Kick-off: quadcopter surveillance drone for Wi-Fi research

University and security teams want a small quadcopter that lifts a Wi-Fi listening set and a camera over a site. Today they tape equipment to hobby aircraft. We already sell motors, controllers and frame parts to kit builders, so every wearing or breakable piece of this aircraft must also sell as a spare. Plan for 20,000 a year. It is a mid-price product: cost matters, and a crash should cost one part, not an aircraft.

Needs:
- 450 mm between opposite motors, our standard class. Rotors turning, it stays within 650 mm square, and it is no taller than 300 mm.
- Take-off mass up to 1,600 g, including 150 g kept free for a user's accessory at the camera.
- Ten minutes' hover without that accessory. On a fresh battery, full thrust is then at least twice the weight.
- It flies on the 11.1 V, 3,300 mAh, 25C packs our customers own: 128 × 35 × 26 mm.
- It holds position and heading by satellite and compass.
- Payload: a computer board of 86.4 × 54.6 mm (5 V, 2.5 W), a USB Wi-Fi adapter (2 W) and an action camera (5 V, 2.5 W). They run for an hour between charges. A payload fault must not affect flight.
- The camera's case is 64 × 52 × 32 mm, about 130 g, with two 3 mm lugs 3.2 mm apart for an M5 screw. It tilts by hand from level to 45° down, and always clears the ground by 30 mm.
- Motors fit our M3 pattern on 16 and 19 mm circles.
- Knocks: 30 N upward on any one foot, 20 N sideways on the satellite receiver, 50 N sideways on the camera.
- An arm, leg, motor or propeller is changed in the field with hand tools, without soldering.
- Outdoor use in dry weather, full sun, dust and grass.

**Design reasoning**

**What the brief fixes**

At 1,600 g the weight is 15.7 N, or 3.9 N a rotor. At the 1,450 g I budget for the equipped aircraft it is 14.2 N, so full thrust must reach 28.4 N. The severe structural loads are the knocks, not flight.

**1. Propellers that fit between motors and payload**

Motors on a 450 mm diagonal stand 318 mm apart. I choose 240 mm propellers with about 110 mm of pitch. They leave 78 mm between tips and sweep 558 mm square.

- A 200 mm propeller needs (240/200)² = 1.44 times the speed for the same thrust, and about 20% more hover power. That breaks the ten minutes.
- A 280 mm propeller fits the square, but its tips come within 1 mm of the computer's case in plan, and only 3 mm above its lid. A blade that flexes or a case that shifts would touch.

With a thrust coefficient of 0.11, thrust is 0.11 × 1.225 × 138² × 0.24⁴ = 8.5 N at 8,300 rpm. Two propellers turn each way, so their torques cancel.

**2. Direct drive, with thrust held by a clip**

Each rotor is an outrunner with a 22 × 12 mm stator, 14 magnets and 920 rpm per volt. That gives 0.0104 N·m per ampere.

- Full thrust takes 12 A, or 0.125 N·m, against a peak of 0.15 N·m. The continuous 0.10 N·m gives 7 N.
- There is no reducer. A gearbox would add mass and wear to a motor that already matches the propeller.
- Two 3 × 8 × 4 mm bearings carry the shaft. Thrust passes through washer, nut, cap, shaft, E-clip, shim, lower bearing and base into four M3 screws.
- Two flats on the stud drive the propeller, so the nut only clamps, and all four nuts can have right-hand threads.

**3. A frame that loses one arm at a time**

A single moulded frame has fewer joints, but one broken arm scraps it, and its tool is the size of the aircraft. I use four identical arms between two 1.6 mm FR4 plates, 36 mm apart. Each arm has four screws above and two below, in heat-set M2.5 inserts.

The arm is PA6-GF30, with two 3 mm rails joined by a truss. At full thrust the weakest rail section, 88 mm from the centre, sees 8.5 N × 137 mm / 117 mm³ = 10 MPa. Red arms at the front and white ones at the rear show the pilot which way it points. A 48 mm foot hangs under each motor pad.

**4. Sixty amperes without a harness**

The bottom plate is also the power board, with heavy copper (not drawn) on both faces. Separate distribution wiring would add joints and fill the room between the plates.

Four motors at 12 A draw 48 A. The pack can give 25 × 3.3 = 82 A, and the board is meant for 60 A; its copper has still to be sized for that heat. The motor line has no fuse, since a blown one would drop the aircraft.

A speed controller hangs under each arm in the propeller's wash. The motor's leads end in bullet plugs, so a motor or arm comes off without soldering.

**5. Legs set by the camera**

The camera hangs at the front, ahead of the battery and below the propellers. At its worst tilt it reaches 96 mm below the bottom plate. Adding 30 mm of clearance gives 126 mm, so the legs are 130 mm tall. They bow outward, which leaves the middle free for the battery to slide in from the rear.

The legs are unfilled PA6, which gives in a hard landing where a glass-filled leg would crack sooner. With 30 N on one foot:

- The root bends at about 5 MPa.
- Sideways buckling is closer: the thinnest section taken throughout gives a factor of 1.8, but moist nylon has under half the dry stiffness, which takes it below 1. Before release this must be reworked with the leg's true taper, and the leg thickened if it still fails.
- The leg pries on the plate's edge: 30 × 82 / 8 = 307 N, or about 154 N on each insert. Between gusset and screws this bends the flange at 154 × 10 / 77 = 20 MPa.

**6. Camera hinge**

A PA6-GF30 hanger puts three lugs round the case's two, and a thumb screw clamps them. Camera and accessory need 9.81 × (0.13 × 0.036 + 0.15 × 0.045) = 0.11 N·m of friction. A 50 N knock loads the three lugs most: without help from the clamp they bend at 50 × 45 / 68 = 33 MPa, against about 100 MPa for moist PA6-GF30. Tilt runs from 55° down to 95° up.

**7. A compass away from the current**

One arm's supply and return pads are 13 mm apart. At 15 A and 30 mm away, about where a compass in the flight controller would sit, they make some 43 µT, close to the earth's own field. At 128 mm this falls to about 2 µT. The battery leads' 48 A has still to be added.

So the compass and satellite receiver share a puck on a mast. The mast is a 4 mm carbon rod. A 20 N knock bends it at 20 × 80 / 6.3 = 255 MPa, against about 1,000 MPa for pultruded carbon. The top of the puck is at 267 mm.

**8. Payload on its own supply**

Feeding the payload from the flight pack saves a battery, but a short there could take the controls down. A separate 7.4 V, 1,500 mAh pack and regulator feed computer, adapter and camera: 11.1 Wh × 0.85 / 7 W = 1.35 h. Computer, adapter and this battery lie over the top plate on hook-and-loop pads under one strap. A second, 10 mm strap holds the battery's balance plug against its rear side, 27 mm outside the nearest propeller's circle in plan, and opens by hand for charging. Left to hang, the plug would come within 16 mm of that circle, on a lead long enough to reach the blades. The regulator sits on the bottom plate's rear tab.

**Making it at 20,000 a year**

- Arms, legs, propellers, hanger and cases: injection moulded, with draft and even walls. Slides form the arm's foot windows, the leg's seat and the hanger's screw holes.
- Motor bases, caps, rings, nuts and mast seat: turned. The bearing seats and the ring's bore need that accuracy.
- Shafts: turned, hardened and ground.
- Mast base: die-cast, with the rod's socket drilled true.
- Plates and circuit boards: routed FR4.
- Heat spreaders: stamped. Foam pads: die-cut.
- Bought: bearings, stators, magnets, inserts, screws, batteries, regulators, receiver, plugs and payload electronics.

**Cables**

- 12 AWG from the battery to the plate, and 16 AWG from there to each speed controller.
- Signal leads run between the arm posts to keyed plugs on the flight controller.
- The puck's lead winds down the mast.
- The camera's lead runs under the aircraft with slack for tilt.

**Assembly and service**

1. Build motors and speed controllers, and fit them to the arms.
2. Solder the battery leads to the bottom plate and thread the battery strap through it. Fit flight controller, regulators and hanger.
3. Screw on arms and legs, and solder the speed controllers' supply leads to the plate.
4. Add the top plate, mast base, computer, payload battery with its balance plug strapped down, and adapter.
5. Fit mast, puck and camera, and slide in the battery.
6. Fit the propellers, then connect the batteries last.

A leg comes off with two screws. An arm needs its six screws, its motor's four, a cut cable tie and three unplugged bullets. The payload covers top screws of three arms, so it is lifted off its pads first. The rear left arm carries the radio receiver, on a second tie, and shares its top screws with the mast.

**Check against the brief**

| Target | Verdict |
|---|---|
| 450 mm class, 650 mm square, 300 mm tall | Met: 450, 558 and 267 mm |
| 1,600 g with 150 g accessory | Estimated at 1,450 + 150 g, so no margin; to be weighed |
| Ten minutes' hover | 36.6 Wh × 0.8 / 170 W = 10.3 min; to be tested |
| Thrust twice the weight, fresh pack | 34 / 14.2 = 2.4 by estimate; to be tested |
| Customers' battery | Size met: 35 mm wide in a 35.6 mm strap, open at the ends; the buyer must confirm that the packs have T connectors |
| Position and heading | To be tested, with compass calibration |
| Payload for an hour | 1.35 h by estimate; to be tested |
| Computer board and camera | Met: 87.5 × 55.5 mm inside the case, 3.2 mm gaps for 3 mm lugs |
| Payload fault kept from flight | Missed: supplies are separate, but a payload lead that comes unplugged can reach a propeller; Wi-Fi beside the 2.4 GHz control radio is to be tested |
| Camera tilt and clearance | Met: 55° down for 45°, 34 mm for 30 mm at the worst angle |
| Motor pattern | Met: two M3 holes on each circle, 16 and 19 mm |
| 30 N on a foot | About 20 MPa in the flange, where moist PA6 yields at some 40 MPa; buckling not shown, to be reworked as above; insert pull-out to be tested |
| 20 N on receiver, 50 N on camera | Rod and hanger lugs hold by these sums; whole joints to be tested |
| Field repair without soldering | Met: only screws, nuts, bullets, ties and hook-and-loop; the soldered speed controller stays behind |
| Dry weather, sun, dust and grass | To be tested; the motors are open for cooling, and the ABS and nylon parts need UV-stabilised grades, not specified yet |
| A crash costs one part | Arms, legs, motors and propellers are separate spares; a list for the other breakable pieces is still to be drawn up; crash damage to be tested |
| Mid-price cost | Not costed; parts, tools and assembly must be priced before release |

Weak spots I accept:

- Thrust falls as the pack empties. The continuous rating gives 28 N, just under twice the weight.
- With the accessory on board, hover drops to about nine minutes.

Two I don't accept. One is the legs' buckling, to be reworked as in section 5. The other is loose plugs: apart from the balance lead, the payload leads are held only by their plugs. The payload battery's supply lead is over 150 mm long and starts 40 mm from a propeller's circle, so its end can reach the blades if the plug works loose. Before release, each payload plug needs a lock, or a tie so near it that the loose end falls short of the blades. Where these go, and how the battery's still opens by hand for charging, has to be worked out; the model lacks them.

design.py (build123d, millimetres) builds the pieces and their assembly, and ends with product, the parts list, where each made piece names the folder of its shop programs. Its other words: bodies: what moves as one, the first standing still; joins: how the copies of a body hold; joints: a tree, each at 0 in the pose drawn; holds_by: the pair that keeps a setting, or hand, or load; flexible: thin and springy; cables: drawn only; order: each copy with the way it comes from, and how far; show: about six seconds of the product at work; yearly: how many are made in a year; spec: the ratings, loads, sizes and flows of such a product; drives: what moves each axis; tools: tool points with their payload; balances: it walks, flies, swims or balances; tolerances: datums, sizes and fits that matter, by piece. Part 1 of 3:

FILE: design.py
"""450 mm X quadcopter with a Wi-Fi research payload. +y is forward (the red arms), +x is right."""

import math
from functools import cache

from build123d import *


UP = (Align.CENTER, Align.CENTER, Align.MIN)
DOWN = (Align.CENTER, Align.CENTER, Align.MAX)
DRAFT = 1
DRILL_POINT = 0.3  # its length, in diameters

# Frame
MOTOR_R = 225
ARM_ANGLES = (45, 135, 225, 315)  # front right, front left, rear left, rear right
LEG_H = 130
PLATE_T = 1.6
PLATE_GAP = 36
FLOOR_Z = LEG_H + PLATE_T
ARM_Z = FLOOR_Z + PLATE_GAP
DECK_Z = ARM_Z + PLATE_T
INNER_R, INNER_S = 36, 8.5
POST_R, POST_S = 56, 12
POST_HOLES = [(POST_R, s * POST_S) for s in (1, -1)]
ROOT_HOLES = [(INNER_R, s * INNER_S) for s in (1, -1)] + POST_HOLES
ROOT_MID = (INNER_R + POST_R) / 2
FRAME_HOLE_D = 2.7
INSERT_D, INSERT_L = 3.5, 4  # M2.5 heat-set insert, drawn at the size of its hole: its 4 mm knurl melts into the wall
INSERT_LEAD = 0.3

# Arm: x runs out from the aircraft's centre, z = 0 is the seat of the top plate
ROOT_X, ROOT_HALF, ROOT_T = 31.5, 12.5, 4.5
POST_X0, POST_X1, POST_GAP = 52, 60.5, 16
SHOULDER_X, SHOULDER_HALF = 64, 16.5
WAIST_X, WAIST_HALF = 130, 12.5
PAD_R, PAD_RIM, PAD_TOP, PAD_BOTTOM = 20, 2, -1, -5.5
PAD_X = 204
PAD_BLEND = 10  # degrees round the pad at which the sides run in
PAD_BORE, PAD_VENT_D, PAD_VENT_S = 8, 7, 13.5
ARM_PARTING, ARM_EDGE = -1.4, 1
RAIL_W, RAIL_Z = 3, -9.5
HAUNCH_X = 88
BRIDGE_T, BRIDGE_Z = 2.5, -16
TRUSS_X, BAY, BAYS, RIB = 72, 26, 5, 2.2
FOOT_Z = -53.5
FOOT_TOP, FOOT_SOLE = (205.5, 242, 5.4), (207.5, 223, 3.8)  # from x, to x, thickness
FOOT_WINDOWS = [[(210, -7.5), (236, -7.5), (228.5, -26.5), (210.7, -26.5)], [(210.8, -31), (226.7, -31), (220.2, -47.5), (211.4, -47.5)]]

# Leg: x as for the arm, z from the ground
LEG_FOOT_T, LEG_T, LEG_WEB, LEG_RIM = 8, 12, 3.6, 3  # it thickens from the foot to the root
FLANGE_T = 4
FLANGE_X, FLANGE_HALF = (43, 72), 17
LEG_OUTER = [(151, 0), (146.5, 38), (130, 80), (71, 129)]
LEG_INNER = [(141, 0), (136, 38), (116, 80), (63, 112)]
LEG_HEEL_X = 60
LEG_GUSSET, GUSSET_T = [(46.5, 128), (46.5, 124), (64.5, 112.2), (64.5, 128)], 4  # carries the heel past the screws
LEG_CORE_X, LEG_CORE = 60.5, (6, 2.4, 3)  # cored from the seat where the heel meets the flange
LEG_WINDOWS = [(73, 119.5, 11, 6.5, -18), (95, 108.5, 13, 5.5, -36)]  # x, z, length, width, slant
LEG_RIB, LEG_RIBS = 2.4, [(84, 115, 62), (106, 99, 0), (117, 87, 85), (129, 69, -15), (137, 50, 62), (143, 30, -35)]  # across the sunk web: x, z, slant
LEG_EYE, LEG_EYE_D = (145.8, 5), 3

# Motor 2212: z = 0 is its seat on the arm
MOTOR_Z = ARM_Z + PAD_TOP
MOTOR_D = 28
MOTOR_HOLES = [(d / 2 * math.cos(math.radians(a)), d / 2 * math.sin(math.radians(a))) for d, a in ((16, 45), (19, 135), (16, 225), (19, 315))]  # the 16 and 19 cross pattern
BASE_D, BASE_T, BASE_CHAMFER = 27, 4.5, 1.5
BASE_VENT_D, BASE_VENT_R, BASE_VENTS = 4, 9.5, (0, 90, 270)
NOTCH_W, NOTCH_R = 6.4, 10  # way out for the leads and way in for the clip
TUBE_D, TUBE_TOP, TUBE_BORE, COLLAR_D = 10, 22.5, 6.5, 11.5
CLIP_ROOM_D, CLIP_ROOM_H = 10, 2.2
BEARING_D, BEARING_BORE, BEARING_W, BEARING_Z = 8, 3, 4, 2.5  # 693ZZ
BEARING_BALL, BEARING_LAND = 1.6, 4.7  # the row of balls is drawn as one ring
BEARING_PRESS, JOURNAL_PLAY = 0.014, 0.01  # the outer rings stay tight in the warm base; the shaft slides through the inner ones
BEARING_SEAT_BAND = (-0.005, 0.002)  # the tight half of 8 N7, since the seats are aluminium
STATOR_D, STATOR_Z, STACK, TEETH, TOOTH_W = 22, 8, 12, 12, 1.8
RING_BORE = 25.4  # the ring's wall carries the magnets' flux
RING_Z, RING_TOP = 5.5, 22
MAGNETS, MAGNET_T, MAGNET_ARC = 14, 1.4, 17
GLUE_PLAY = 0.04
SPIGOT_PLAY = 0.025  # the cap's spigot centres the ring while its glue sets
CAP_BORE, CAP_CEILING, CAP_EDGE, CAP_TOP, CAP_TOP_D = 23, 23, 24.5, 26.5, 21
CAP_VENTS, CAP_VENT_W, CAP_VENT_R, CAP_VENT_Z = 6, 5, 9.3, 22.8
SEAT_D, SEAT_Z = 12, 28.5
STUD_D, STUD_FLATS, STUD_Z, THREAD_D, THREAD_TOP = 8, 7, 34, 6, 42.5
RELIEF_D, RELIEF_W = 4.7, 1.6
SHAFT_D, SHAFT_Z, SHAFT_TOP, SHAFT_PRESS = BEARING_BORE - JOURNAL_PLAY, 0.2, 31, 0.02
SHAFT_EDGE, SHAFT_LEAD = 0.3, 1
CAP_STOP, CAP_PILOT_D = SHAFT_TOP - CAP_CEILING, 2.8  # the shaft is pressed home on the flat floor of the pilot hole
CAP_REAM = CAP_STOP - SHAFT_LEAD / 2
SHIM_D, SHIM_T = 4.5, 0.5
GROOVE_D, GROOVE_W, CLIP_T = 2.3, 0.7, 0.6  # for DIN 6799
GROOVE_Z = BEARING_Z - SHIM_T - GROOVE_W  # leaves 0.1 of end play

# Propeller, 240 x 110, and its nut
HUB_D, HUB_H, HUB_PLAY = 14, 6, 0.15
BLADE = [(5, 8, 3.6, 0), (10, 10, 3.4, 4), (18, 15, 3, 19), (29, 21, 2.6, 25), (43, 25, 2.4, 22), (60, 24, 2.1, 16), (80, 21, 1.8, 12),
         (100, 16, 1.5, 10), (112, 12, 1.2, 9), (118, 8, 1.1, 8.5), (120, 4, 1, 8)]  # radius, width, thickness, pitch angle
AEROFOIL = [(0.03, 0.47), (0.12, 0.83), (0.3, 1), (0.65, 0.68), (1, 0)]  # share of the width from the nose, share of the thickness
BLADE_CAMBER, TRAILING_EDGE = 0.055, 0.7  # hollow underneath; the edge is as thin as the mould fills
HUB_MOUTH_D, HUB_GATE_T = 8.2, 0.6  # the gate, a skin across the bore, is drilled out
PROP_ANGLE = 10
NUT_AF, NUT_HEX_H, NUT_H, NUT_D, NUT_TIP = 10, 4, 14, 9.6, 1.5
NUT_OGIVE, NUT_OGIVE_R = [(NUT_D / 2, NUT_HEX_H + 1), (NUT_TIP, NUT_H)], 14
NUT_THREAD, NUT_DRILL = 9, 10.4
WASHER = (12, 6.4, 0.5)  # DIN 137

# Plates
TOP_CORNER, TOP_CORNER_HALF, TOP_WAIST = 63.5, 14.5, 50
TOP_WINDOW, TOP_WINDOW_Y = (28, 18), 27
TOP_SLOTS = [(22.5, 9), (38, 6)]  # x, width
BOTTOM_OUTLINE = [(23, 90), (27.5, 85.5), (27.5, 63), (58, 32.5)]
TAB_SLOT_X, TAB_SLOT_Y, TAB_SLOT = 19.5, 72, (28, 3.4)
END_WINDOW, END_WINDOW_Y = (30, 11), 49
SIDE_WINDOW, SIDE_WINDOW_X = (12, 32), 46
ESC_PADS = [(39, s * 6.5) for s in (1, -1)]  # plus, minus
BATTERY_PADS = [(27, -2), (27, -13)]
REGULATOR_PADS = [(-27, -8), (-32, -8)]  # the tails lie beside the battery, not over it
MAIN_HOLE_D, FEED_HOLE_D, THIN_HOLE_D = 3, 1.8, 1  # for 12, 16 and 22 AWG

# Speed controller: z = 0 is the underside of its board
ESC_X, ESC_L, ESC_W, BOARD_T = 134, 46, 24, 1.6
SLEEVE_X, SLEEVE_T, SLEEVE_ABOVE = (-36, 28), 0.4, 2.8
FET, FET_X, PHASE_PITCH = (6, 5, 1), (3, 12.5), 7.6
PHASES = (-PHASE_PITCH, 0, PHASE_PITCH)
FETS = [(x, y) for x in FET_X for y in PHASES]
SPREADER, THERMAL_T = (18, 21, 0.8), 0.5
SPREADER_X = sum(FET_X) / 2
SLEEVE_BELOW = FET[2] + THERMAL_T + SPREADER[2]
ESC_Z = RAIL_Z - SLEEVE_T - SLEEVE_ABOVE - BOARD_T
ESC_BOTTOM = ESC_Z - SLEEVE_BELOW - SLEEVE_T
CAN_D, CAN_L, CAN_S = 6.3, 11, 4.3
FEED_X, FEED_S = -19.7, 9.6
BULLET_D, SOCKET_D, SOCKET_L, SOCKET_LAP = 3.5, 4.4, 8, 3
BULLET_SLEEVE = (5, 11)
CAN_X, SOCKET_X = -ESC_L / 2 - 0.5, ESC_L / 2 - SOCKET_LAP
GRIP_PAD = (40, 16, PAD_BOTTOM - RAIL_Z)
TIE_W, TIE_T, TIE_X, RED_TIE_X, LONG_TIE_X = 3.6, 1, 127, 117, 102
RECEIVER, RECEIVER_X = (54, 24, 13), 115
RECEIVER_TAPE_X = 106.5  # under the capacitors, so that air passes over the heat spreader
RECEIVER_Z = ESC_BOTTOM - TIE_T - RECEIVER[2]

# Plugs; their sockets' contacts are tight by CONTACT_GRIP
CONTACT_GRIP = 0.03
PIN = 0.64  # square post of a 2.54 mm header
KEY_W, KEY_H, KEY_SLOT = 0.8, 1.2, 1.1  # the rib along the top of a signal plug, and the slot that lets it in
MICRO_USB, MICRO_USB_MOUTH = (5, 7.5, 2.5), (3.5, 6.9, 1.85)  # USB micro-B socket: depth, width, height
USB_A, MINI_USB, BARREL_D = (12, 4.5), (6, 6.8, 3), 5.5  # USB type A and mini-B shells, 5.5 x 2.1 DC plug

# Cases of flight controller and computer: z = 0 is the underside
CASE_WALL, CASE_FLOOR, CASE_CORNER, CASE_SEAT = 2.25, 1.6, 3.5, 4.2
CASE_COVE = 0.6
PORT_LEAN, PORT_DEEP = 3, 7  # the ports widen toward the rim, since the mould's halves shut on each other along their sides
CASE_SPLIT = CASE_SEAT + BOARD_T
LIP_W, LIP_H, LIP_PLAY = 1.05, 1.4, 0.15
RIM_GAP = 0.2  # the bosses clamp the board before the rims meet
TRAY_RIM = CASE_SPLIT - RIM_GAP
CASE_HEAD_D, CASE_HEAD_H, CASE_HOLE_D, CASE_PILOT_D, CASE_BOSS_D = 4.8, 2.4, 2.4, 1.7, 4.4
CASE_SEAT_D, CASE_FOOT_D = 5.8, 8.8  # the tray's bosses at the board and at the underside
ARROW, ARROW_H = [(0, 6), (-4, -6), (0, -3), (4, -6)], 0.3  # gyro and compass are fitted with their arrows to the nose
FC_CASE, FC_BOARD = (32.5, 52, 18.5), (27.5, 47)  # long enough to shroud the pins
FC_SCREWS = [(sx * 10.4, sy * 20) for sx in (1, -1) for sy in (1, -1)]
PIN_PITCH, HEADER_COLUMNS, HEADER_ROWS, HEADER_Y = 2.54, 6, 3, 16.2
PIN_L, TAIL_L, TAIL_HOLE_D = 6, 3, 1
HEADER_FACE = HEADER_Y + HEADER_ROWS * PIN_PITCH / 2
COLUMN_X = [(k - (HEADER_COLUMNS - 1) / 2) * PIN_PITCH for k in range(HEADER_COLUMNS)]
PLUG_L = 14
POWER_X, GPS_X, KEY_SHIFT = PIN_PITCH, -PIN_PITCH, 0.6  # the two double plugs of the rear header; their ribs stand off centre, so each fits in one place only
KEY_XS = {1: COLUMN_X, -1: [COLUMN_X[0], GPS_X - KEY_SHIFT, POWER_X + KEY_SHIFT, COLUMN_X[-1]]}  # front and rear
SETUP_Y, SETUP_TAB = 10.5, (1.5, 9.4)  # the USB socket stands on a tab of the board, which fits the tray one way only
SETUP_X = -FC_CASE[0] / 2 + 0.3
PORT_W, PORT_H = 15.7, 7.9
FC_PORTS = [*[(0, s * FC_CASE[1] / 2, 0, PORT_W, PORT_H) for s in (1, -1)],  # x, y, angle of the wall, width at the top, height
            *[(x, s * FC_CASE[1] / 2, 0, KEY_SLOT, PORT_H + KEY_H) for s, xs in KEY_XS.items() for x in xs],
            (-FC_CASE[0] / 2, SETUP_Y, 90, MICRO_USB[1] + 0.6, MICRO_USB[2] + 0.5)]
FC_PAD = (30, 10, 4)  # lifts the case 2.5 clear of the battery strap
FC_Z = FLOOR_Z + FC_PAD[2]
PC_CASE, PC_BOARD, PC_AT = (92, 60, 22), (86.4, 54.6), (-26, 21)
PC_SCREWS = [(sx * 33, sy * 22) for sx in (1, -1) for sy in (1, -1)]
PC_JACK_X, JACK_Z, USB_Z = 16, 6.5, 3.7  # the heights are above the computer's board
NETWORK_JACK, DC_JACK = (21, 16, 13.5), (9, 14, 11)  # RJ45 and 5.5 x 2.1
PC_PORTS = [(PC_CASE[0] / 2, 0, 90, 15.7, 8.5), (-PC_CASE[0] / 2, 0, 90, NETWORK_JACK[1] + 1, NETWORK_JACK[2] + 0.4),
            (PC_JACK_X, -PC_CASE[1] / 2, 0, DC_JACK[0] + 1, DC_JACK[2] + 0.5)]  # USB, network, 5 V
PC_VENT, PC_VENTS, PC_VENT_PITCH, PC_VENT_X = (2.4, 30), 7, 6, -8
DECK_PAD = (9, 26, 4)
MODULE_Z = DECK_Z + DECK_PAD[2]

# GPS
MAST_R, MAST_D, MAST_L = ROOT_MID, 4, 79
MAST_FOOT_T, MAST_TOE_D, MAST_BOSS_D, MAST_BOSS_H, MAST_FLOOR = 2.5, 6.5, 9, 14, 3
MAST_HOLE_D = 4.1  # drilled
MAST_TOES = [(x - MAST_R, y) for x, y in ROOT_HOLES]
MAST_SEAT_D, MAST_SEAT_T, MAST_STEM_D, MAST_SEAT_H, MAST_SOCKET = 18, 1.5, 7, 11, 8
MAST_SEAT_Z = DECK_Z + MAST_FLOOR + MAST_L - MAST_SOCKET
TAPE_T, PAD_CORNER = 1, 2
TAPE = (20, 16, TAPE_T)
PUCK_Z = MAST_SEAT_Z + MAST_SEAT_H + TAPE_T
PUCK_D, PUCK_H, PUCK_SPLIT, PUCK_WALL, PUCK_FLAT_D = 47, 11.5, 5.2, 1.3, 36
GPS_D, GPS_T, GPS_PIN_R, GPS_PIN_D = 42, 1, 16.5, 2
GPS_PIN_ANGLES = (0, 170)  # uneven, so that the compass fits one way only
PUCK_KEY_W = 3  # a gap in the dish's lip clocks the dome and its arrow
PILOT_PLAY, PILOT_WALL, PILOT_H = 0.3, 1.2, 2  # a ring under the dish centres it on the mast's seat
GPS_SEAT = PUCK_SPLIT - GPS_T
GPS_LEAD_Y, GPS_LEAD_D = 15, 3
GROMMET_HOLE, GROMMET_D, GROMMET_LIP = 5, 7, 1
PATCH = (25, 25, 2)

# Batteries, payload and rear tab
BATTERY, BATTERY_Y, BATTERY_PAD = (35, 128, 26), -14, (26, 24, 2)
BATTERY_Z = LEG_H - BATTERY_PAD[2] - BATTERY[2]
STRAP_W, STRAP_T = 20, 1.5
MAIN_PLUG_AT = (SIDE_WINDOW_X, 8, FLOOR_Z + 2)
T_PLUG, T_SOCKET_L, T_POLES = (7.5, 13, 9), 12, 3  # T connector
PACK, PACK_AT = (72, 35, 17), (34, -27)
ADAPTER, ADAPTER_AT = (52, 24, 7), (16, -25)
ADAPTER_PAD = (*ADAPTER[:2], DECK_PAD[2])  # room for the cells to swell
PACK_TOP = MODULE_Z + PACK[2]
ADAPTER_Z = PACK_TOP + ADAPTER_PAD[2]
BALL_D, BALL_X = 20, 19
DECK_STRAP_X, DECK_STRAP_W, DECK_STRAP_HEAD = 5, 12, 34
PACK_PAD_X = PACK_AT[0] - PACK[0] / 2 + DECK_PAD[1] / 2
PC_PADS = [(DECK_STRAP_X, 41.5, 90), (DECK_STRAP_X, -3, 90), (-32.5, 32.5, 135), (-45.5, 4, 0)]  # x, y, angle: two under the strap, the rest clear of the screws
PACK_PADS = [(PACK_PAD_X, -41, 90), (PACK_PAD_X, -13.5, 90), (35.5, -29.5, 135)]  # as for the computer
BALANCE_AT = (54, PACK_AT[1] - PACK[1] / 2 - 3.5, MODULE_Z + 9)  # flat against the payload battery's rear side, away from the propellers
PLUG_STRAP_W = 10
LAMP_UNIT, REGULATOR, TAB_AT = (30, 20, 10), (30, 20, 9), (2, -73)
BOOT_L = 10
PAYLOAD_PLUG_AT, PIGTAIL_Y = (-12, -70, 170), -67  # the regulator's plug hangs on a lead, so that plugging in puts no load on the tape
LAMP_Z = FLOOR_Z + TAPE_T
REGULATOR_Z = LAMP_Z + LAMP_UNIT[2] + TAPE_T

# Camera: its origin is the tilt axis; two-into-three lug hinge with an M5 screw
TILT_Y, TILT_Z = 73, 99
LUG_D, LUG_T, LUG_GAP, LUG_HOLE = 15, 3, 3.2, 5.2
FORK_W = 3 * LUG_T + 2 * LUG_GAP
HANGER_TOP, HANGER_FLANGE, HANGER_HALF, HANGER_WALL = LEG_H - TILT_Z, (50, 19, 3), 13.5, 2.5
HANGER_CROTCH, HANGER_KNEE, HANGER_DRAFT = LUG_D / 2 + 1, 6, 0.6  # the column widens from the lugs to its knee under the flange
HANGER_FILLET, POCKET_CORNER, TRAP_FILLET = 1.5, 2, 0.8  # inside corners are rounded against cracks at a knock
GAP_ROOT, GAP_CROWN = LUG_D / 2 + 2, 1.8  # the gaps end in a half round, clear of the camera's lugs at full tilt
NUT_TRAP_D, NUT_TRAP_H, NUT_TRAP_AF = 13, 4, 8.1  # for DIN 1587 M5, 8 across its flats
CRUSH_AF, CRUSH_RIB = 7.85, (0.5, 0.25)  # three tapered ribs keep the nut in when the screw is out
CAMERA_CASE, CAMERA_X, CAMERA_DROP, CAMERA_WALL, DOOR_T = (64, 32, 52), -8, 9.5, 2.5, 6
CAMERA_Z = -CAMERA_DROP - CAMERA_CASE[2] / 2
LENS_Z = CAMERA_Z - 6
CAMERA_SIDE = CAMERA_X - CAMERA_CASE[0] / 2 + CAMERA_WALL + 0.3
CAMERA_PORT, ANGLE_PLUG = (6, CAMERA_Z + 9), (8, 11, 15)  # y and z on the left side
CAMERA_FRONT = CAMERA_CASE[1] / 2
DOOR_Y = DOOR_T - CAMERA_FRONT
DOOR_SUNK, DOOR_PANE = 1.5, 2
DOOR_PADS = [(CAMERA_X - 2, CAMERA_Z + 4, 40, 11), (CAMERA_X - 1, CAMERA_Z - 11, 36, 11)]
TILT_RANGE = (-55, 95)


def turned(points, angle):
    """Plan points turned about the aircraft's centre."""
    c, s = math.cos(math.radians(angle)), math.sin(math.radians(angle))
    return [(x * c - y * s, x * s + y * c) for x, y in points]


def on_arms(points):
    return [p for angle in ARM_ANGLES for p in turned(points, angle)]


def lean(height, angle=DRAFT):
    return height * math.tan(math.radians(angle))


# ---------------------------------------------------------------- frame

def arm_side(inset=0.0):
    """The hollow arc of the arm's left side, from the shoulder to the motor pad."""
    blend = math.radians(PAD_BLEND)
    end = (MOTOR_R - (PAD_R - inset) * math.sin(blend), (PAD_R - inset) * math.cos(blend))
    return [(SHOULDER_X, SHOULDER_HALF - inset), (WAIST_X, WAIST_HALF - inset), end]


def arm_half(x):
    arc = Edge.make_three_point_arc(*arm_side())
    return arc.arc_center.Y - math.sqrt(arc.radius ** 2 - (x - arc.arc_center.X) ** 2)


def arm_top(x):
    return PLATE_T * (PAD_X - x) / (PAD_X - SHOULDER_X)


def arm_plan():
    side = arm_side()
    with BuildSketch() as plan:
        with BuildLine():
            Polyline((ROOT_X, 0), (ROOT_X, ROOT_HALF), (POST_X0 - 4, ROOT_HALF), (POST_X0, SHOULDER_HALF), side[0])
            ThreePointArc(*side)
            RadiusArc(side[-1], (MOTOR_R + PAD_R, 0), PAD_R)
            mirror(about=Plane.XZ)
        make_face()
        fillet([v for v in plan.vertices() if v.X < POST_X0 - 5 and abs(v.Y) > 1], 4)
        fillet([v for v in plan.vertices() if POST_X0 - 5 < v.X < POST_X0 + 1], 2)
    return plan.sketch


def between_rails(x0, x1):
    side = arm_side(RAIL_W)
    with BuildSketch() as room:
        with BuildLine():
            Polyline((POST_X1, 0), (POST_X1, side[0][1]), side[0])
            ThreePointArc(*side)
            Line(side[-1], (side[-1][0], 0))
            mirror(about=Plane.XZ)
        make_face()
        with Locations(((x0 + x1) / 2, 0)):
            Rectangle(x1 - x0, 2 * PAD_R, mode=Mode.INTERSECT)
    return room.sketch


def truss_windows():
    room = between_rails(TRUSS_X, TRUSS_X + BAYS * BAY)
    with BuildSketch() as windows:
        add(room)
        with Locations((WAIST_X, 0)):
            Rectangle(MOTOR_R, RIB, mode=Mode.SUBTRACT)  # spine
        for bay in range(BAYS):
            x = TRUSS_X + (bay + 0.5) * BAY
            reach = arm_half(x) - RAIL_W + RIB / 2
            for way in (1, -1):
                for side in (1, -1):
                    with Locations(Location((x + way * BAY / 4, side * reach / 2, 0), -way * side * math.degrees(math.atan2(reach, BAY / 2)))):
                        Rectangle(math.hypot(reach, BAY / 2) + RIB, RIB, mode=Mode.SUBTRACT)
        offset(amount=-1, kind=Kind.INTERSECTION)
        offset(amount=1)
    return windows.sketch


def foot_windows():
    """What the side core takes out of the foot."""
    with BuildPart() as cores:
        for corners in FOOT_WINDOWS:
            with BuildSketch(Plane.XZ.offset(-FOOT_TOP[2] / 2 - 0.3)) as window:
                Polygon(*corners, align=None)
                fillet(window.vertices(), 2)
            extrude(amount=FOOT_TOP[2] + 0.6, taper=DRAFT)
    return cores.part


def pad_bore():
    """The opening under the motor's shaft, down to the foot's upper window."""
    floor = FOOT_WINDOWS[0][0][1] - 0.5
    with BuildPart() as bore:
        with BuildSketch(Plane.XY.offset(floor)):
            with Locations((MOTOR_R, 0)):
                Circle(PAD_BORE / 2)
        extrude(amount=-floor + 1, taper=-DRAFT)
    return bore.part


@cache
def make_arm():
    plan, windows, cores, bore = arm_plan(), truss_windows(), foot_windows(), pad_bore()
    channel = between_rails(POST_X1, PAD_X + 8)
    parting, sole = Plane.XY.offset(ARM_PARTING), -PLATE_GAP
    with BuildPart() as arm:
        with BuildSketch(parting):
            add(plan)
        extrude(amount=sole - ARM_PARTING, taper=0.6)
        with BuildSketch(parting):
            add(plan)
        extrude(amount=PLATE_T - ARM_PARTING)
        with BuildSketch(Plane.XZ) as side:  # root pad, posts, haunches, rails and motor pad
            with BuildLine():
                Polyline((HAUNCH_X, RAIL_Z), (PAD_X - 8, RAIL_Z), (PAD_X + 5, PAD_BOTTOM), (MOTOR_R + 25, PAD_BOTTOM), (MOTOR_R + 25, 0), (PAD_X, 0),
                         (SHOULDER_X, PLATE_T), (SHOULDER_X, 0), (ROOT_X - 1, 0), (ROOT_X - 1, -ROOT_T), (POST_X0 - 0.6, -ROOT_T), (POST_X0, sole), (POST_X1, sole))
                RadiusArc((POST_X1, sole), (HAUNCH_X, RAIL_Z), HAUNCH_X - POST_X1 + 1)
            make_face()
        extrude(amount=PAD_R + 1, both=True, mode=Mode.INTERSECT)
        fillet([e for e in arm.edges() if e.geom_type != GeomType.LINE and (e @ 0.5).Z > -0.01 and (e @ 0.5).X > SHOULDER_X], ARM_EDGE)
        with BuildSketch(Plane.XY.offset(PAD_BOTTOM)):  # channel between the rails
            add(channel)
        extrude(amount=sole, taper=-0.6, mode=Mode.SUBTRACT)
        for x0, x1, top in ((POST_X0 - 3, POST_X1 - BRIDGE_T, -ROOT_T), (POST_X0, POST_X1 + 3, BRIDGE_Z)):  # arch between the posts
            with BuildSketch(Plane.XY.offset(top)):
                with Locations(((x0 + x1) / 2, 0)):
                    Rectangle(x1 - x0, POST_GAP - 2 * lean(top - sole, 0.6))
            extrude(amount=sole - top - 1, taper=-0.6, mode=Mode.SUBTRACT)
        with BuildSketch(Plane.XY.offset(-2.4)):  # cored under the shoulder
            with Locations(((POST_X1 + TRUSS_X - 1) / 2, 0)):
                RectangleRounded(TRUSS_X - POST_X1 - 3, 2 * (arm_half(TRUSS_X) - RAIL_W) - 1, 1)
        extrude(amount=PAD_BOTTOM + 2.4, taper=-DRAFT, mode=Mode.SUBTRACT)
        with BuildSketch(parting) as openings:
            add(windows)
            with Locations((48.5, 0)):
                RectangleRounded(17, 13, 2.5)
            with Locations((MOTOR_R, PAD_VENT_S), (MOTOR_R, -PAD_VENT_S)):
                SlotOverall(PAD_VENT_D + 2, PAD_VENT_D)
        extrude(amount=PAD_BOTTOM - ARM_PARTING - 0.2, taper=-DRAFT, mode=Mode.SUBTRACT)
        with BuildSketch(parting):
            add(openings.sketch_local)
        extrude(amount=PLATE_T - ARM_PARTING + 1, mode=Mode.SUBTRACT)
        with BuildSketch(Plane.XY.offset(PAD_TOP)):  # the motor sits inside a low rim
            with Locations((MOTOR_R, 0)):
                Circle(PAD_R - PAD_RIM)
            with Locations((PAD_X + 8, 0)):
                RectangleRounded(16, 2 * (arm_half(PAD_X) - RAIL_W), 2)
        extrude(amount=2, mode=Mode.SUBTRACT)
        for z, (x0, x1, thick) in ((PAD_BOTTOM, FOOT_TOP), (FOOT_Z, FOOT_SOLE)):
            with BuildSketch(Plane.XY.offset(z)):
                with Locations(((x0 + x1) / 2, 0)):
                    RectangleRounded(x1 - x0, thick, 1.2)
        loft(ruled=True)
        fillet(arm.edges().group_by(Axis.Z)[0], 0.9)
        add(cores, mode=Mode.SUBTRACT)
        add(bore, mode=Mode.SUBTRACT)
        with Locations(*[(MOTOR_R + x, y, PAD_BOTTOM) for x, y in MOTOR_HOLES]):
            Cylinder(1.6, -PAD_BOTTOM, align=UP, mode=Mode.SUBTRACT)
        with Locations(*ROOT_HOLES):
            Cylinder(INSERT_D / 2, ROOT_T, align=DOWN, mode=Mode.SUBTRACT)
            Cone(INSERT_D / 2, INSERT_D / 2 + INSERT_LEAD, INSERT_LEAD, align=DOWN, mode=Mode.SUBTRACT)
        with Locations(*[(x, y, sole) for x, y in POST_HOLES]):
            Cylinder(INSERT_D / 2, ROOT_T, align=UP, mode=Mode.SUBTRACT)
            Cone(INSERT_D / 2 + INSERT_LEAD, INSERT_D / 2, INSERT_LEAD, align=UP, mode=Mode.SUBTRACT)
        with Locations(*[(x, y, sole / 2) for x, y in POST_HOLES]):  # the posts are cored from both ends
            Cone(1.35, 1.55, PLATE_GAP / 2, align=UP, mode=Mode.SUBTRACT)
            Cone(1.55, 1.35, PLATE_GAP / 2, align=DOWN, mode=Mode.SUBTRACT)
    return arm.part


def leg_plan():
    x0, x1 = FLANGE_X
    with BuildSketch() as plan:
        Polygon((x0, 0), (x0 + 0.5, -8), (POST_R - 5, -FLANGE_HALF), (POST_R + 5, -FLANGE_HALF), (x1 - 0.3, -LEG_T / 2 - 1.5), (x1, 0),
                (x1 - 0.3, LEG_T / 2 + 1.5), (POST_R + 5, FLANGE_HALF), (POST_R - 5, FLANGE_HALF), (x0 + 0.5, 8), align=None)
        fillet([v for v in plan.vertices() if abs(v.Y) > 1], 4)
    return plan.sketch


def leg_core():
    with BuildPart() as core:
        with BuildSketch(Plane.XY.offset(LEG_H)):
            with Locations((LEG_CORE_X, 0)):
                SlotOverall(*LEG_CORE[:2])
        extrude(amount=-LEG_CORE[2], taper=2)
        fillet(core.edges().group_by(Axis.Z)[0], 0.6)
    return core.part


@cache
def make_leg():
    plan, core = leg_plan(), leg_core()
    with BuildSketch() as bow:
        with BuildLine():
            for edge in (LEG_OUTER, LEG_INNER):
                shin = ThreePointArc(*edge[:3])
                TangentArc(edge[2], edge[3], tangent=shin % 1)
            Line(LEG_INNER[0], LEG_OUTER[0])
            Polyline(LEG_INNER[3], (LEG_HEEL_X, LEG_OUTER[3][1]), LEG_OUTER[3])
        make_face()
        fillet([v for v in bow.vertices() if v.Y < 1 or abs(v.Y - LEG_INNER[3][1]) < 0.1], 2.5)
    with BuildSketch() as sunk:
        add(bow.sketch)
        offset(amount=-LEG_RIM, kind=Kind.INTERSECTION)
        for x, z, slant in LEG_RIBS:
            with Locations((x, z)):
                Rectangle(24, LEG_RIB, rotation=slant, mode=Mode.SUBTRACT)
        with Locations((LEG_EYE[0], 0)):  # the foot is solid
            Rectangle(20, 4 * LEG_EYE[1], mode=Mode.SUBTRACT)
        with Locations((0, LEG_H - FLANGE_T - 0.5)):
            Rectangle(400, 10, align=(Align.CENTER, Align.MIN), mode=Mode.SUBTRACT)
        offset(amount=-1, kind=Kind.INTERSECTION)
        offset(amount=1)
    with BuildPart() as leg:
        with BuildSketch(Plane.XZ):
            add(bow.sketch)
        extrude(amount=LEG_T / 2 + 0.5, taper=DRAFT)
        split(bisect_by=Plane((0, -LEG_FOOT_T / 2, 0), z_dir=(0, LEG_H, (LEG_T - LEG_FOOT_T) / 2)))
        with BuildSketch(Plane.XZ):
            Polygon(*LEG_GUSSET, align=None)
        extrude(amount=GUSSET_T / 2, taper=2)
        with BuildSketch(Plane.XZ.offset(LEG_WEB / 2)):
            add(sunk.sketch)
        extrude(amount=LEG_T / 2, taper=-DRAFT, mode=Mode.SUBTRACT)
        with BuildSketch(Plane.XZ):
            with Locations(LEG_EYE):
                Circle(LEG_EYE_D / 2)
        extrude(amount=LEG_T / 2, taper=-DRAFT, mode=Mode.SUBTRACT)
        for x, z, length, width, slant in LEG_WINDOWS:
            with BuildSketch(Plane.XZ):
                with Locations((x, z)):
                    SlotOverall(length, width, rotation=slant)
            extrude(amount=LEG_T / 2, taper=-DRAFT, mode=Mode.SUBTRACT)
        mirror(about=Plane.XZ)
        with BuildPart():
            with BuildSketch(Plane.XY.offset(LEG_H)):
                add(plan)
            extrude(amount=-FLANGE_T - 1)
            with BuildSketch(Plane.YZ):  # the underside carries the draft
                under, slope = LEG_H - FLANGE_T, 0.6
                Polygon((-20, LEG_H), (-20, under + lean(20 - POST_S, slope)), (0, under - lean(POST_S, slope)), (20, under + lean(20 - POST_S, slope)), (20, LEG_H), align=None)
            extrude(amount=100, mode=Mode.INTERSECT)
        with Locations(*[(x, y, LEG_H) for x, y in POST_HOLES]):
            Cylinder(FRAME_HOLE_D / 2, FLANGE_T + 1, align=DOWN, mode=Mode.SUBTRACT)
        add(core, mode=Mode.SUBTRACT)
    return leg.part


@cache
def make_top_plate():
    corners = on_arms([(TOP_CORNER, -TOP_CORNER_HALF), (TOP_CORNER, TOP_CORNER_HALF)])
    with BuildPart() as plate:
        with BuildSketch() as plan:
            with BuildLine():
                for k, angle in enumerate(ARM_ANGLES):
                    Line(corners[2 * k], corners[2 * k + 1])
                    ThreePointArc(corners[2 * k + 1], turned([(TOP_WAIST, 0)], angle + 45)[0], corners[(2 * k + 2) % 8])
            make_face()
            fillet(plan.vertices(), 3)
            with Locations((0, TOP_WINDOW_Y), (0, -TOP_WINDOW_Y)):
                RectangleRounded(*TOP_WINDOW, 5, mode=Mode.SUBTRACT)
            for x, width in TOP_SLOTS:
                with Locations((x, 0), (-x, 0)):
                    SlotOverall(26, width, rotation=90, mode=Mode.SUBTRACT)
        extrude(amount=PLATE_T)
        with Locations(*on_arms(ROOT_HOLES)):
            Cylinder(FRAME_HOLE_D / 2, PLATE_T, align=UP, mode=Mode.SUBTRACT)
    return plate.part


@cache
def make_bottom_plate():
    right = BOTTOM_OUTLINE + [(x, -y) for x, y in reversed(BOTTOM_OUTLINE)]
    with BuildPart() as plate:
        with BuildSketch() as plan:
            Polygon(*[(-x, y) for x, y in right], *reversed(right), align=None)
            fillet([v for v in plan.vertices() if abs(v.Y) < 80], 8)
            with GridLocations(2 * TAB_SLOT_X, 2 * TAB_SLOT_Y, 2, 2):
                SlotOverall(*TAB_SLOT, rotation=90, mode=Mode.SUBTRACT)
            with GridLocations(2 * TAB_SLOT_X, 0, 2, 1):  # for the battery strap
                SlotOverall(STRAP_W + 4, TAB_SLOT[1], rotation=90, mode=Mode.SUBTRACT)
            with GridLocations(0, 2 * END_WINDOW_Y, 1, 2):
                RectangleRounded(*END_WINDOW, 2.5, mode=Mode.SUBTRACT)
            with GridLocations(2 * SIDE_WINDOW_X, 0, 2, 1):
                RectangleRounded(*SIDE_WINDOW, 2.5, mode=Mode.SUBTRACT)
            for angle in ARM_ANGLES:
                with Locations(*turned([(POST_R - 2, 0)], angle)):
                    RectangleRounded(12, 11, 2, rotation=angle, mode=Mode.SUBTRACT)
        extrude(amount=PLATE_T)
        for places, d in ((on_arms(POST_HOLES), FRAME_HOLE_D), (BATTERY_PADS, MAIN_HOLE_D), (on_arms(ESC_PADS), FEED_HOLE_D), (REGULATOR_PADS, THIN_HOLE_D)):
            with Locations(*places):
                Cylinder(d / 2, PLATE_T, align=UP, mode=Mode.SUBTRACT)
    return plate.part


# ---------------------------------------------------------------- motor and propeller

@cache
def make_motor_base():
    seat = (BEARING_D - BEARING_PRESS) / 2
    with BuildPart() as base:
        with BuildSketch(Plane.XZ):
            Polygon((CLIP_ROOM_D / 2, 0), (BASE_D / 2 - BASE_CHAMFER, 0), (BASE_D / 2, BASE_CHAMFER), (BASE_D / 2, BASE_T), (COLLAR_D / 2, BASE_T),
                    (COLLAR_D / 2, STATOR_Z), (TUBE_D / 2, STATOR_Z), (TUBE_D / 2, TUBE_TOP - 0.3), (TUBE_D / 2 - 0.3, TUBE_TOP), (seat + 0.3, TUBE_TOP),
                    (seat, TUBE_TOP - 0.3), (seat, TUBE_TOP - BEARING_W), (TUBE_BORE / 2, TUBE_TOP - BEARING_W), (TUBE_BORE / 2, BEARING_Z + BEARING_W),
                    (seat, BEARING_Z + BEARING_W), (seat, CLIP_ROOM_H + 0.3), (seat + 0.3, CLIP_ROOM_H), (CLIP_ROOM_D / 2, CLIP_ROOM_H), align=None)
        revolve(axis=Axis.Z)
        with Locations(*MOTOR_HOLES):  # tapped M3 on 16 and 19
            Cylinder(1.5, BASE_T, align=UP, mode=Mode.SUBTRACT)
        with Locations(*[turned([(BASE_VENT_R, 0)], a)[0] for a in BASE_VENTS]):
            Cylinder(BASE_VENT_D / 2, BASE_T, align=UP, mode=Mode.SUBTRACT)
        for x, height in ((-NOTCH_R, BASE_T), (0, CLIP_ROOM_H)):
            with BuildSketch():
                SlotCenterPoint((x - 5, 0), (x, 0), NOTCH_W)
            extrude(amount=height, mode=Mode.SUBTRACT)
    return base.part


def make_stator_core():
    with BuildPart() as core:
        with BuildSketch():
            Circle(STATOR_D / 2)
            Circle(STATOR_D / 2 - 0.8, mode=Mode.SUBTRACT)
            with PolarLocations(STATOR_D / 2, TEETH, 180 / TEETH):
                Rectangle(3, 1.4, mode=Mode.SUBTRACT)
            with PolarLocations(8.3, TEETH):
                Rectangle(4.4, TOOTH_W)
            Circle(6.4)
            Circle((TUBE_D + GLUE_PLAY) / 2, mode=Mode.SUBTRACT)
        extrude(amount=STACK)
        Cone(TUBE_D / 2 + 0.3, TUBE_D / 2, 0.3, align=UP, mode=Mode.SUBTRACT)
    return core.part


def make_windings():
    with BuildPart() as coil:
        with BuildSketch(Plane.XY.offset(-1.8)):
            Polygon((6.5, -1.55), (9.8, -2.4), (9.8, 2.4), (6.5, 1.55), align=None)
        extrude(amount=STACK + 3.6)
        fillet([e for e in coil.edges() if abs((e % 0.5).X) > 0.5], 1.2)
        with Locations((8, 0, 0)):
            Box(6, TOOTH_W, STACK, align=UP, mode=Mode.SUBTRACT)
    with BuildPart() as windings:
        with PolarLocations(0, TEETH):
            add(coil.part)
        with Locations((0, 0, -2.2)):  # the links between the coils
            Cylinder(9, 0.8, align=UP)
            Cylinder(7, 0.8, align=UP, mode=Mode.SUBTRACT)
    return windings.part


def make_tube(outside, bore, length, edge=0.0):
    with BuildPart() as tube:
        with BuildSketch():
            Circle(outside / 2)
            Circle(bore / 2, mode=Mode.SUBTRACT)
        extrude(amount=length)
        if edge:
            chamfer(tube.edges().filter_by(GeomType.CIRCLE).group_by(SortBy.RADIUS)[-1], edge)
    return tube.part


def make_bearing():
    """The outer ring with shields and balls, and the inner ring in whose groove they run."""
    plain_outer, plain_inner = make_tube(BEARING_D, BEARING_LAND + 0.1, BEARING_W, 0.2), make_tube(BEARING_LAND, BEARING_BORE, BEARING_W)
    pitch = (BEARING_D + BEARING_BORE) / 4
    with BuildPart() as outer:
        add(plain_outer)
        with Locations((0, 0, BEARING_W / 2)):
            Torus(pitch, BEARING_BALL / 2)
    with BuildPart() as inner:
        add(plain_inner)
        with Locations((0, 0, BEARING_W / 2)):
            Torus(pitch, BEARING_BALL / 2 + 0.01, mode=Mode.SUBTRACT)
    return outer.part, inner.part


@cache
def make_rotor_ring():
    with BuildPart() as ring:
        Cylinder(MOTOR_D / 2, RING_TOP - RING_Z, align=UP)
        Cylinder(RING_BORE / 2, RING_TOP - RING_Z, align=UP, mode=Mode.SUBTRACT)
        chamfer(ring.edges().filter_by(GeomType.CIRCLE).group_by(Axis.Z)[-1].sort_by(SortBy.RADIUS)[0], 0.3)
    return ring.part


def make_magnet():
    with BuildPart() as magnet:
        with BuildSketch(Plane.XZ):
            with Locations(((RING_BORE - GLUE_PLAY) / 2, 0)):
                Rectangle(MAGNET_T, STACK, align=(Align.MAX, Align.MIN))
        revolve(axis=Axis.Z, revolution_arc=MAGNET_ARC)
    return magnet.part


@cache
def make_rotor_cap():
    spigot, low = (RING_BORE - SPIGOT_PLAY) / 2, STATOR_Z + STACK
    with BuildPart() as cap:
        with BuildSketch(Plane.XZ):
            Polygon((0, CAP_CEILING), (CAP_BORE / 2, CAP_CEILING), (CAP_BORE / 2, low), (spigot - 0.3, low), (spigot, low + 0.3), (spigot, RING_TOP), (MOTOR_D / 2, RING_TOP),
                    (MOTOR_D / 2, CAP_EDGE), (CAP_TOP_D / 2, CAP_TOP), (SEAT_D / 2, CAP_TOP), (SEAT_D / 2, SEAT_Z), (STUD_D / 2, SEAT_Z), (STUD_D / 2, STUD_Z - 0.4),
                    (STUD_D / 2 - 0.4, STUD_Z), (RELIEF_D / 2, STUD_Z), (RELIEF_D / 2, STUD_Z + RELIEF_W), (THREAD_D / 2, STUD_Z + RELIEF_W), (THREAD_D / 2, THREAD_TOP - 0.7),
                    (THREAD_D / 2 - 0.7, THREAD_TOP), (0, THREAD_TOP), align=None)
        revolve(axis=Axis.Z)
        with Locations((0, 0, CAP_CEILING)):
            Cylinder((SHAFT_D - SHAFT_PRESS) / 2, CAP_REAM, align=UP, mode=Mode.SUBTRACT)
            Cylinder(CAP_PILOT_D / 2, CAP_STOP, align=UP, mode=Mode.SUBTRACT)
            Cone(SHAFT_D / 2 + 0.3, SHAFT_D / 2 - 0.2, 0.5, align=UP, mode=Mode.SUBTRACT)
        with BuildSketch(Plane.XY.offset(CAP_VENT_Z)):
            with PolarLocations(CAP_VENT_R + 4, CAP_VENTS):
                SlotCenterToCenter(8, CAP_VENT_W)
        extrude(amount=CAP_TOP - CAP_VENT_Z, mode=Mode.SUBTRACT)
        with BuildSketch(Plane.XY.offset(SEAT_Z)):  # two flats drive the propeller
            with Locations((0, STUD_FLATS / 2 + 1), (0, -STUD_FLATS / 2 - 1)):
                Rectangle(STUD_D, 2)
        extrude(amount=STUD_Z - SEAT_Z, mode=Mode.SUBTRACT)
    return cap.part


@cache
def make_shaft():
    with BuildPart() as shaft:
        with Locations((0, 0, SHAFT_Z)):
            Cylinder(SHAFT_D / 2, SHAFT_TOP - SHAFT_Z, align=UP)
        chamfer(shaft.edges().sort_by(Axis.Z)[0], SHAFT_EDGE)
        chamfer(shaft.edges().sort_by(Axis.Z)[-1], SHAFT_EDGE, SHAFT_LEAD, reference=shaft.faces().sort_by(Axis.Z)[-1])
        with BuildSketch(Plane.XY.offset(GROOVE_Z)):
            Circle(SHAFT_D)
            Circle(GROOVE_D / 2, mode=Mode.SUBTRACT)
        extrude(amount=GROOVE_W, mode=Mode.SUBTRACT)
    return shaft.part


def make_clip():
    with BuildPart() as clip:
        with BuildSketch():
            Circle(3)
            Circle(GROOVE_D / 2, mode=Mode.SUBTRACT)
            Polygon((0, -0.97), (0.7, -0.97), (3.2, -1.7), (3.2, 1.7), (0.7, 0.97), (0, 0.97), align=None, mode=Mode.SUBTRACT)
        extrude(amount=CLIP_T)
    return clip.part


def blade_section(radius, width, thick, pitch):
    """An aerofoil across the blade; its leading edge is toward +y."""
    slope = math.tan(math.radians(pitch))
    arch = BLADE_CAMBER * width * (1 + slope ** 2) if radius > HUB_D else 0
    stations = [(t, share, 1) for t, share in reversed(AEROFOIL)] + [(0, 0, 0)] + [(t, share, -1) for t, share in AEROFOIL]
    skin = [Vector(radius, width * (0.5 - t), width * (0.5 - t) * slope + 4 * arch * t * (1 - t) + way * (share * thick + t ** 2 * TRAILING_EDGE) / 2)
            for t, share, way in stations]
    return Face(Wire([Edge.make_spline(skin, parameters=[1 - way * math.sqrt(t) for t, _, way in stations]), Edge.make_line(skin[-1], skin[0])]))


def hub_bore():
    """8 mm with two flats."""
    with BuildSketch() as bore:
        Circle((STUD_D + HUB_PLAY) / 2)
        Rectangle(2 * STUD_D, STUD_FLATS + HUB_PLAY, mode=Mode.INTERSECT)
    return bore.sketch


def propeller(hand):
    """hand 1 lifts when it turns anticlockwise, seen from above; z = 0 is the middle of the hub."""
    bore = hub_bore()
    with BuildPart() as blade:
        loft([blade_section(*row) for row in BLADE])
        if hand < 0:
            mirror(about=Plane.XZ, mode=Mode.REPLACE)
    with BuildPart() as prop:
        Cylinder(HUB_D / 2, HUB_H, rotation=(0, 0, 90))
        with PolarLocations(0, 2):
            add(blade.part)
        with BuildSketch():
            add(bore)
        extrude(amount=HUB_H, both=True, mode=Mode.SUBTRACT)
        with Locations((0, 0, HUB_H / 2 - HUB_GATE_T)):
            Cylinder(HUB_MOUTH_D / 2, HUB_GATE_T, align=UP, mode=Mode.SUBTRACT)
            Cone(0, HUB_MOUTH_D / 2, DRILL_POINT * HUB_MOUTH_D, align=DOWN, mode=Mode.SUBTRACT)
    return prop.part


@cache
def make_ccw_propeller():
    return propeller(1)


@cache
def make_cw_propeller():
    return propeller(-1)


@cache
def make_prop_nut():
    with BuildPart() as nut:
        with BuildSketch(Plane.XZ):
            with BuildLine():
                Polyline(NUT_OGIVE[1], (0, NUT_H), (0, 0), (NUT_AF * 0.6, 0), (NUT_AF * 0.6, NUT_HEX_H - 0.2), NUT_OGIVE[0])
                RadiusArc(*NUT_OGIVE, -NUT_OGIVE_R)
            make_face()
        revolve(axis=Axis.Z)
        with BuildSketch():
            RegularPolygon(NUT_AF / 2, 6, major_radius=False)
        extrude(amount=NUT_H, mode=Mode.INTERSECT)
        Cylinder(THREAD_D / 2, NUT_THREAD, align=UP, mode=Mode.SUBTRACT)  # M6
        Cylinder(2.5, NUT_DRILL, align=UP, mode=Mode.SUBTRACT)
    return nut.part


# ---------------------------------------------------------------- speed controller

def make_block(size, corner=0.0, edge=0.0):
    """A block that stands on z = 0, with rounded upright corners and broken top and bottom edges."""
    with BuildPart() as block:
        Box(*size, align=UP)
        if corner:
            fillet(block.edges().filter_by(Axis.Z), corner)
        if edge:
            fillet(block.edges().group_by(Axis.Z)[0] + block.edges().group_by(Axis.Z)[-1], edge)
    return block.part


@cache
def make_esc_board():
    with BuildPart() as board:
        with BuildSketch():
            RectangleRounded(ESC_L, ESC_W, 1)
            with Locations((FEED_X, FEED_S), (FEED_X, -FEED_S)):
                Circle(FEED_HOLE_D / 2, mode=Mode.SUBTRACT)
        extrude(amount=BOARD_T)
    return board.part


def make_spreader():
    return make_block(SPREADER, PAD_CORNER)


def make_thermal_pad():
    return make_block((*SPREADER[:2], THERMAL_T), PAD_CORNER)


def make_sleeve():
    high = SLEEVE_ABOVE + BOARD_T + SLEEVE_BELOW
    with BuildPart() as sleeve:
        with BuildSketch(Plane.YZ.offset(SLEEVE_X[0])):
            with Locations((0, high / 2 - SLEEVE_BELOW)):
                RectangleRounded(ESC_W + 2 * SLEEVE_T, high + 2 * SLEEVE_T, 1.2 + SLEEVE_T)
                RectangleRounded(ESC_W, high, 1.2, mode=Mode.SUBTRACT)
        extrude(amount=SLEEVE_X[1] - SLEEVE_X[0])
    return sleeve.part


def make_capacitor():
    with BuildPart() as can:
        with BuildSketch(Plane.YZ.offset(CAN_X)):
            with Locations((0, 1)):
                Circle(CAN_D / 2)
        extrude(amount=-CAN_L)
        fillet(can.edges().filter_by(GeomType.CIRCLE), 0.5)
        with Locations((CAN_X, 1.25, BOARD_T), (CAN_X, -1.25, BOARD_T)):  # its two legs lie on their pads
            Box(3.5, 0.5, 0.5, align=(Align.MIN, Align.CENTER, Align.MIN))
    return can.part


def make_bullet_socket():
    with BuildPart() as socket:
        with BuildSketch(Plane.YZ):
            Circle(SOCKET_D / 2)
        extrude(amount=SOCKET_L)
        with BuildSketch(Plane.YZ.offset(SOCKET_L)):
            Circle((BULLET_D - CONTACT_GRIP) / 2)
        extrude(amount=SOCKET_LAP - SOCKET_L + 0.5, mode=Mode.SUBTRACT)
        Box(2 * SOCKET_LAP, SOCKET_D, BOARD_T, mode=Mode.SUBTRACT)  # the slotted cup straddles the board
    return socket.part


def make_bullet_plug():
    with BuildPart() as plug:
        with BuildSketch(Plane.YZ):
            Circle(BULLET_SLEEVE[0] / 2)
        extrude(amount=BULLET_SLEEVE[1])
        with BuildSketch(Plane.YZ):
            Circle(BULLET_D / 2)
        extrude(amount=-4)
        chamfer(plug.edges().group_by(Axis.X)[0] + plug.edges().group_by(Axis.X)[-1], 0.6)
    return plug.part


def make_grip_pad():
    return make_block(GRIP_PAD, PAD_CORNER)


def make_tie(x, bottom):
    """A cable tie drawn shut round the arm at x and what hangs under it; its head lies beside the rail."""
    half, low, top = arm_half(x - TIE_W / 2), ESC_W / 2 + SLEEVE_T, arm_top(x - TIE_W / 2)
    with BuildSketch() as bundle:
        Polygon((half, top), (-half, top), (-half, RAIL_Z), (-low, bottom), (low, bottom), (half, RAIL_Z), align=None)
    with BuildPart() as tie:
        with BuildSketch(Plane.YZ.offset(x)):
            add(bundle.sketch)
            offset(amount=TIE_T)
            add(bundle.sketch, mode=Mode.SUBTRACT)
        extrude(amount=TIE_W / 2, both=True)
        with Locations((x, -half, RAIL_Z + 3)):
            Box(5.6, 4, 5.6, align=(Align.CENTER, Align.MAX, Align.CENTER))
    return tie.part


# ---------------------------------------------------------------- cases

def case_plan(size, inset):
    with BuildSketch() as plan:
        RectangleRounded(size[0] - 2 * inset, size[1] - 2 * inset, CASE_CORNER - inset)
    return plan.sketch


def case_ports(ports):
    """The notches in a lid's rim."""
    with BuildPart() as notches:
        for x, y, angle, wide, high in ports:
            with BuildSketch(Plane.XY.offset(CASE_SPLIT)):
                with Locations((x, y)):
                    Rectangle(wide + 2 * lean(high, PORT_LEAN), PORT_DEEP, rotation=angle)
            extrude(amount=high, taper=PORT_LEAN)
    return notches.part

def case_tray(size, screws, ports):
    rim, notches = Plane.XY.offset(TRAY_RIM), Pos(0, 0, -RIM_GAP) * case_ports(ports)
    outside, lip, inside = (case_plan(size, inset) for inset in (0, CASE_WALL - LIP_W, CASE_WALL))
    with BuildPart() as tray:
        with BuildSketch(rim):
            add(outside)
        extrude(amount=-TRAY_RIM, taper=DRAFT)
        fillet(tray.edges().group_by(Axis.Z)[0], 1)
        with BuildPart(mode=Mode.SUBTRACT) as hollow:
            with BuildSketch(rim):
                add(inside)
            extrude(amount=CASE_FLOOR - TRAY_RIM, taper=DRAFT)
            fillet(hollow.edges().group_by(Axis.Z)[0], CASE_COVE)
        with BuildSketch(rim):
            add(lip)
            add(inside, mode=Mode.SUBTRACT)
        extrude(amount=LIP_H)
        add(notches, mode=Mode.SUBTRACT)
        with Locations(*screws):
            Cone(CASE_FOOT_D / 2, CASE_SEAT_D / 2, CASE_SEAT, align=UP)
            Cylinder(CASE_HEAD_D / 2, CASE_HEAD_H, align=UP, mode=Mode.SUBTRACT)
            Cylinder(CASE_HOLE_D / 2, CASE_SEAT, align=UP, mode=Mode.SUBTRACT)
    return tray.part


def case_lid(size, screws, ports, vents=()):
    rim, notches, deep = Plane.XY.offset(CASE_SPLIT), case_ports(ports), size[2] - CASE_FLOOR - CASE_SPLIT
    outside, rebate, inside = (case_plan(size, inset) for inset in (0, CASE_WALL - LIP_W - LIP_PLAY, CASE_WALL))
    with BuildPart() as lid:
        with BuildSketch(rim):
            add(outside)
        extrude(amount=size[2] - CASE_SPLIT, taper=DRAFT)
        fillet(lid.edges().group_by(Axis.Z)[-1], 2)
        with BuildPart(mode=Mode.SUBTRACT) as hollow:
            with BuildSketch(rim):
                add(inside)
            extrude(amount=deep, taper=DRAFT)
            fillet(hollow.edges().group_by(Axis.Z)[-1], CASE_COVE)
        with BuildSketch(rim):
            add(rebate)
        extrude(amount=LIP_H, mode=Mode.SUBTRACT)
        add(notches, mode=Mode.SUBTRACT)
        with Locations(*[(x, y, CASE_SPLIT) for x, y in screws]):
            Cone(CASE_BOSS_D / 2, CASE_BOSS_D / 2 + lean(deep), deep, align=UP)
            Cone(CASE_PILOT_D / 2, CASE_PILOT_D / 2 - lean(deep, 0.6), deep, align=UP, mode=Mode.SUBTRACT)
        if vents:
            with BuildSketch(Plane.XY.offset(size[2])):
                with Locations(*vents):
                    SlotOverall(PC_VENT[1], PC_VENT[0], rotation=90)
            extrude(amount=-CASE_FLOOR, mode=Mode.SUBTRACT)
    return lid.part


def drilled_board(size, screws):
    with BuildPart() as board:
        with BuildSketch():
            RectangleRounded(*size, 1.5)
            with Locations(*screws):
                Circle(CASE_HOLE_D / 2, mode=Mode.SUBTRACT)
        extrude(amount=BOARD_T)
    return board.part


def tab_notch():
    """The way through the tray's wall for the board's tab."""
    with BuildPart() as notch:
        with Locations((-FC_CASE[0] / 2, SETUP_Y, CASE_SEAT - RIM_GAP)):
            Box(2 * CASE_WALL + 1, SETUP_TAB[1] + 0.4, BOARD_T + LIP_H, align=UP)
    return notch.part


@cache
def make_controller_tray():
    plain, notch = case_tray(FC_CASE, FC_SCREWS, FC_PORTS), tab_notch()
    with BuildPart() as tray:
        add(plain)
        add(notch, mode=Mode.SUBTRACT)
    return tray.part


@cache
def make_controller_lid():
    plain = case_lid(FC_CASE, FC_SCREWS, FC_PORTS)
    with BuildPart() as lid:
        add(plain)
        with BuildSketch(Plane.XY.offset(FC_CASE[2])):
            Polygon(*ARROW, align=None)
        extrude(amount=ARROW_H)
    return lid.part


@cache
def make_controller_board():
    plain = drilled_board(FC_BOARD, FC_SCREWS)
    with BuildPart() as board:
        add(plain)
        with Locations((-FC_BOARD[0] / 2, SETUP_Y)):
            Box(2 * SETUP_TAB[0], SETUP_TAB[1], BOARD_T, align=UP)
        fillet([e for e in board.edges().filter_by(Axis.Z) if abs(e.center().Y - SETUP_Y) < SETUP_TAB[1] / 2 + 0.1 and e.center().X < 0], 0.5)
        with Locations((0, HEADER_Y), (0, -HEADER_Y)):
            with GridLocations(PIN_PITCH, PIN_PITCH, HEADER_COLUMNS, HEADER_ROWS):
                Cylinder(TAIL_HOLE_D / 2, BOARD_T, align=UP, mode=Mode.SUBTRACT)
    return board.part


def make_controller_pad():
    return make_block(FC_PAD, PAD_CORNER)


def make_header():
    """Angled, three rows high; its pins point to +y from y = 0, and it stands on z = 0."""
    high = HEADER_ROWS * PIN_PITCH
    with BuildPart() as header:
        Box(HEADER_COLUMNS * PIN_PITCH, high, high, align=(Align.CENTER, Align.MAX, Align.MIN))
        with BuildSketch(Plane.XZ):
            with Locations((0, high / 2)):
                with GridLocations(PIN_PITCH, PIN_PITCH, HEADER_COLUMNS, HEADER_ROWS):
                    Rectangle(PIN, PIN)
        extrude(amount=-PIN_L)
        with BuildSketch():  # solder tails
            with Locations((0, -high / 2)):
                with GridLocations(PIN_PITCH, PIN_PITCH, HEADER_COLUMNS, HEADER_ROWS):
                    Rectangle(PIN, PIN)
        extrude(amount=-TAIL_L)
    return header.part


def make_setup_socket():
    """Its mouth is x = 0 and faces -x; it stands on z = 0, and its legs are left off."""
    with BuildPart() as socket:
        Box(*MICRO_USB, align=(Align.MIN, Align.CENTER, Align.MIN))
        chamfer(socket.edges().filter_by(Axis.X).group_by(Axis.Z)[0], 0.8)
        with BuildSketch(Plane.YZ):
            with Locations((0, MICRO_USB[2] / 2)):
                mouth = Rectangle(*MICRO_USB_MOUTH[1:])
            chamfer(mouth.vertices().group_by(Axis.Y)[0], 0.7)
            with Locations((0, MICRO_USB[2] / 2 + 0.3)):  # tongue
                Rectangle(5, 0.6, mode=Mode.SUBTRACT)
        extrude(amount=MICRO_USB_MOUTH[0], mode=Mode.SUBTRACT)
    return socket.part


def make_signal_plug(columns, key_x=0):
    """Its face is y = 0, its lead leaves toward +y."""
    high = HEADER_ROWS * PIN_PITCH
    with BuildPart() as plug:
        Box(columns * PIN_PITCH - 0.1, PLUG_L, high - 0.1, align=(Align.CENTER, Align.MIN, Align.CENTER))
        with Locations((key_x, 0, (high - 0.1) / 2)):
            Box(KEY_W, PLUG_L, KEY_H, align=(Align.CENTER, Align.MIN, Align.MIN))
        with BuildSketch(Plane.XZ):
            with GridLocations(PIN_PITCH, PIN_PITCH, columns, HEADER_ROWS):
                Rectangle(PIN - CONTACT_GRIP, PIN - CONTACT_GRIP)
        extrude(amount=-PIN_L - 1, mode=Mode.SUBTRACT)
    return plug.part


@cache
def make_computer_tray():
    return case_tray(PC_CASE, PC_SCREWS, PC_PORTS)


@cache
def make_computer_lid():
    vents = [(PC_VENT_X + (k - PC_VENTS // 2) * PC_VENT_PITCH, 0) for k in range(PC_VENTS)]
    return case_lid(PC_CASE, PC_SCREWS, PC_PORTS, vents)
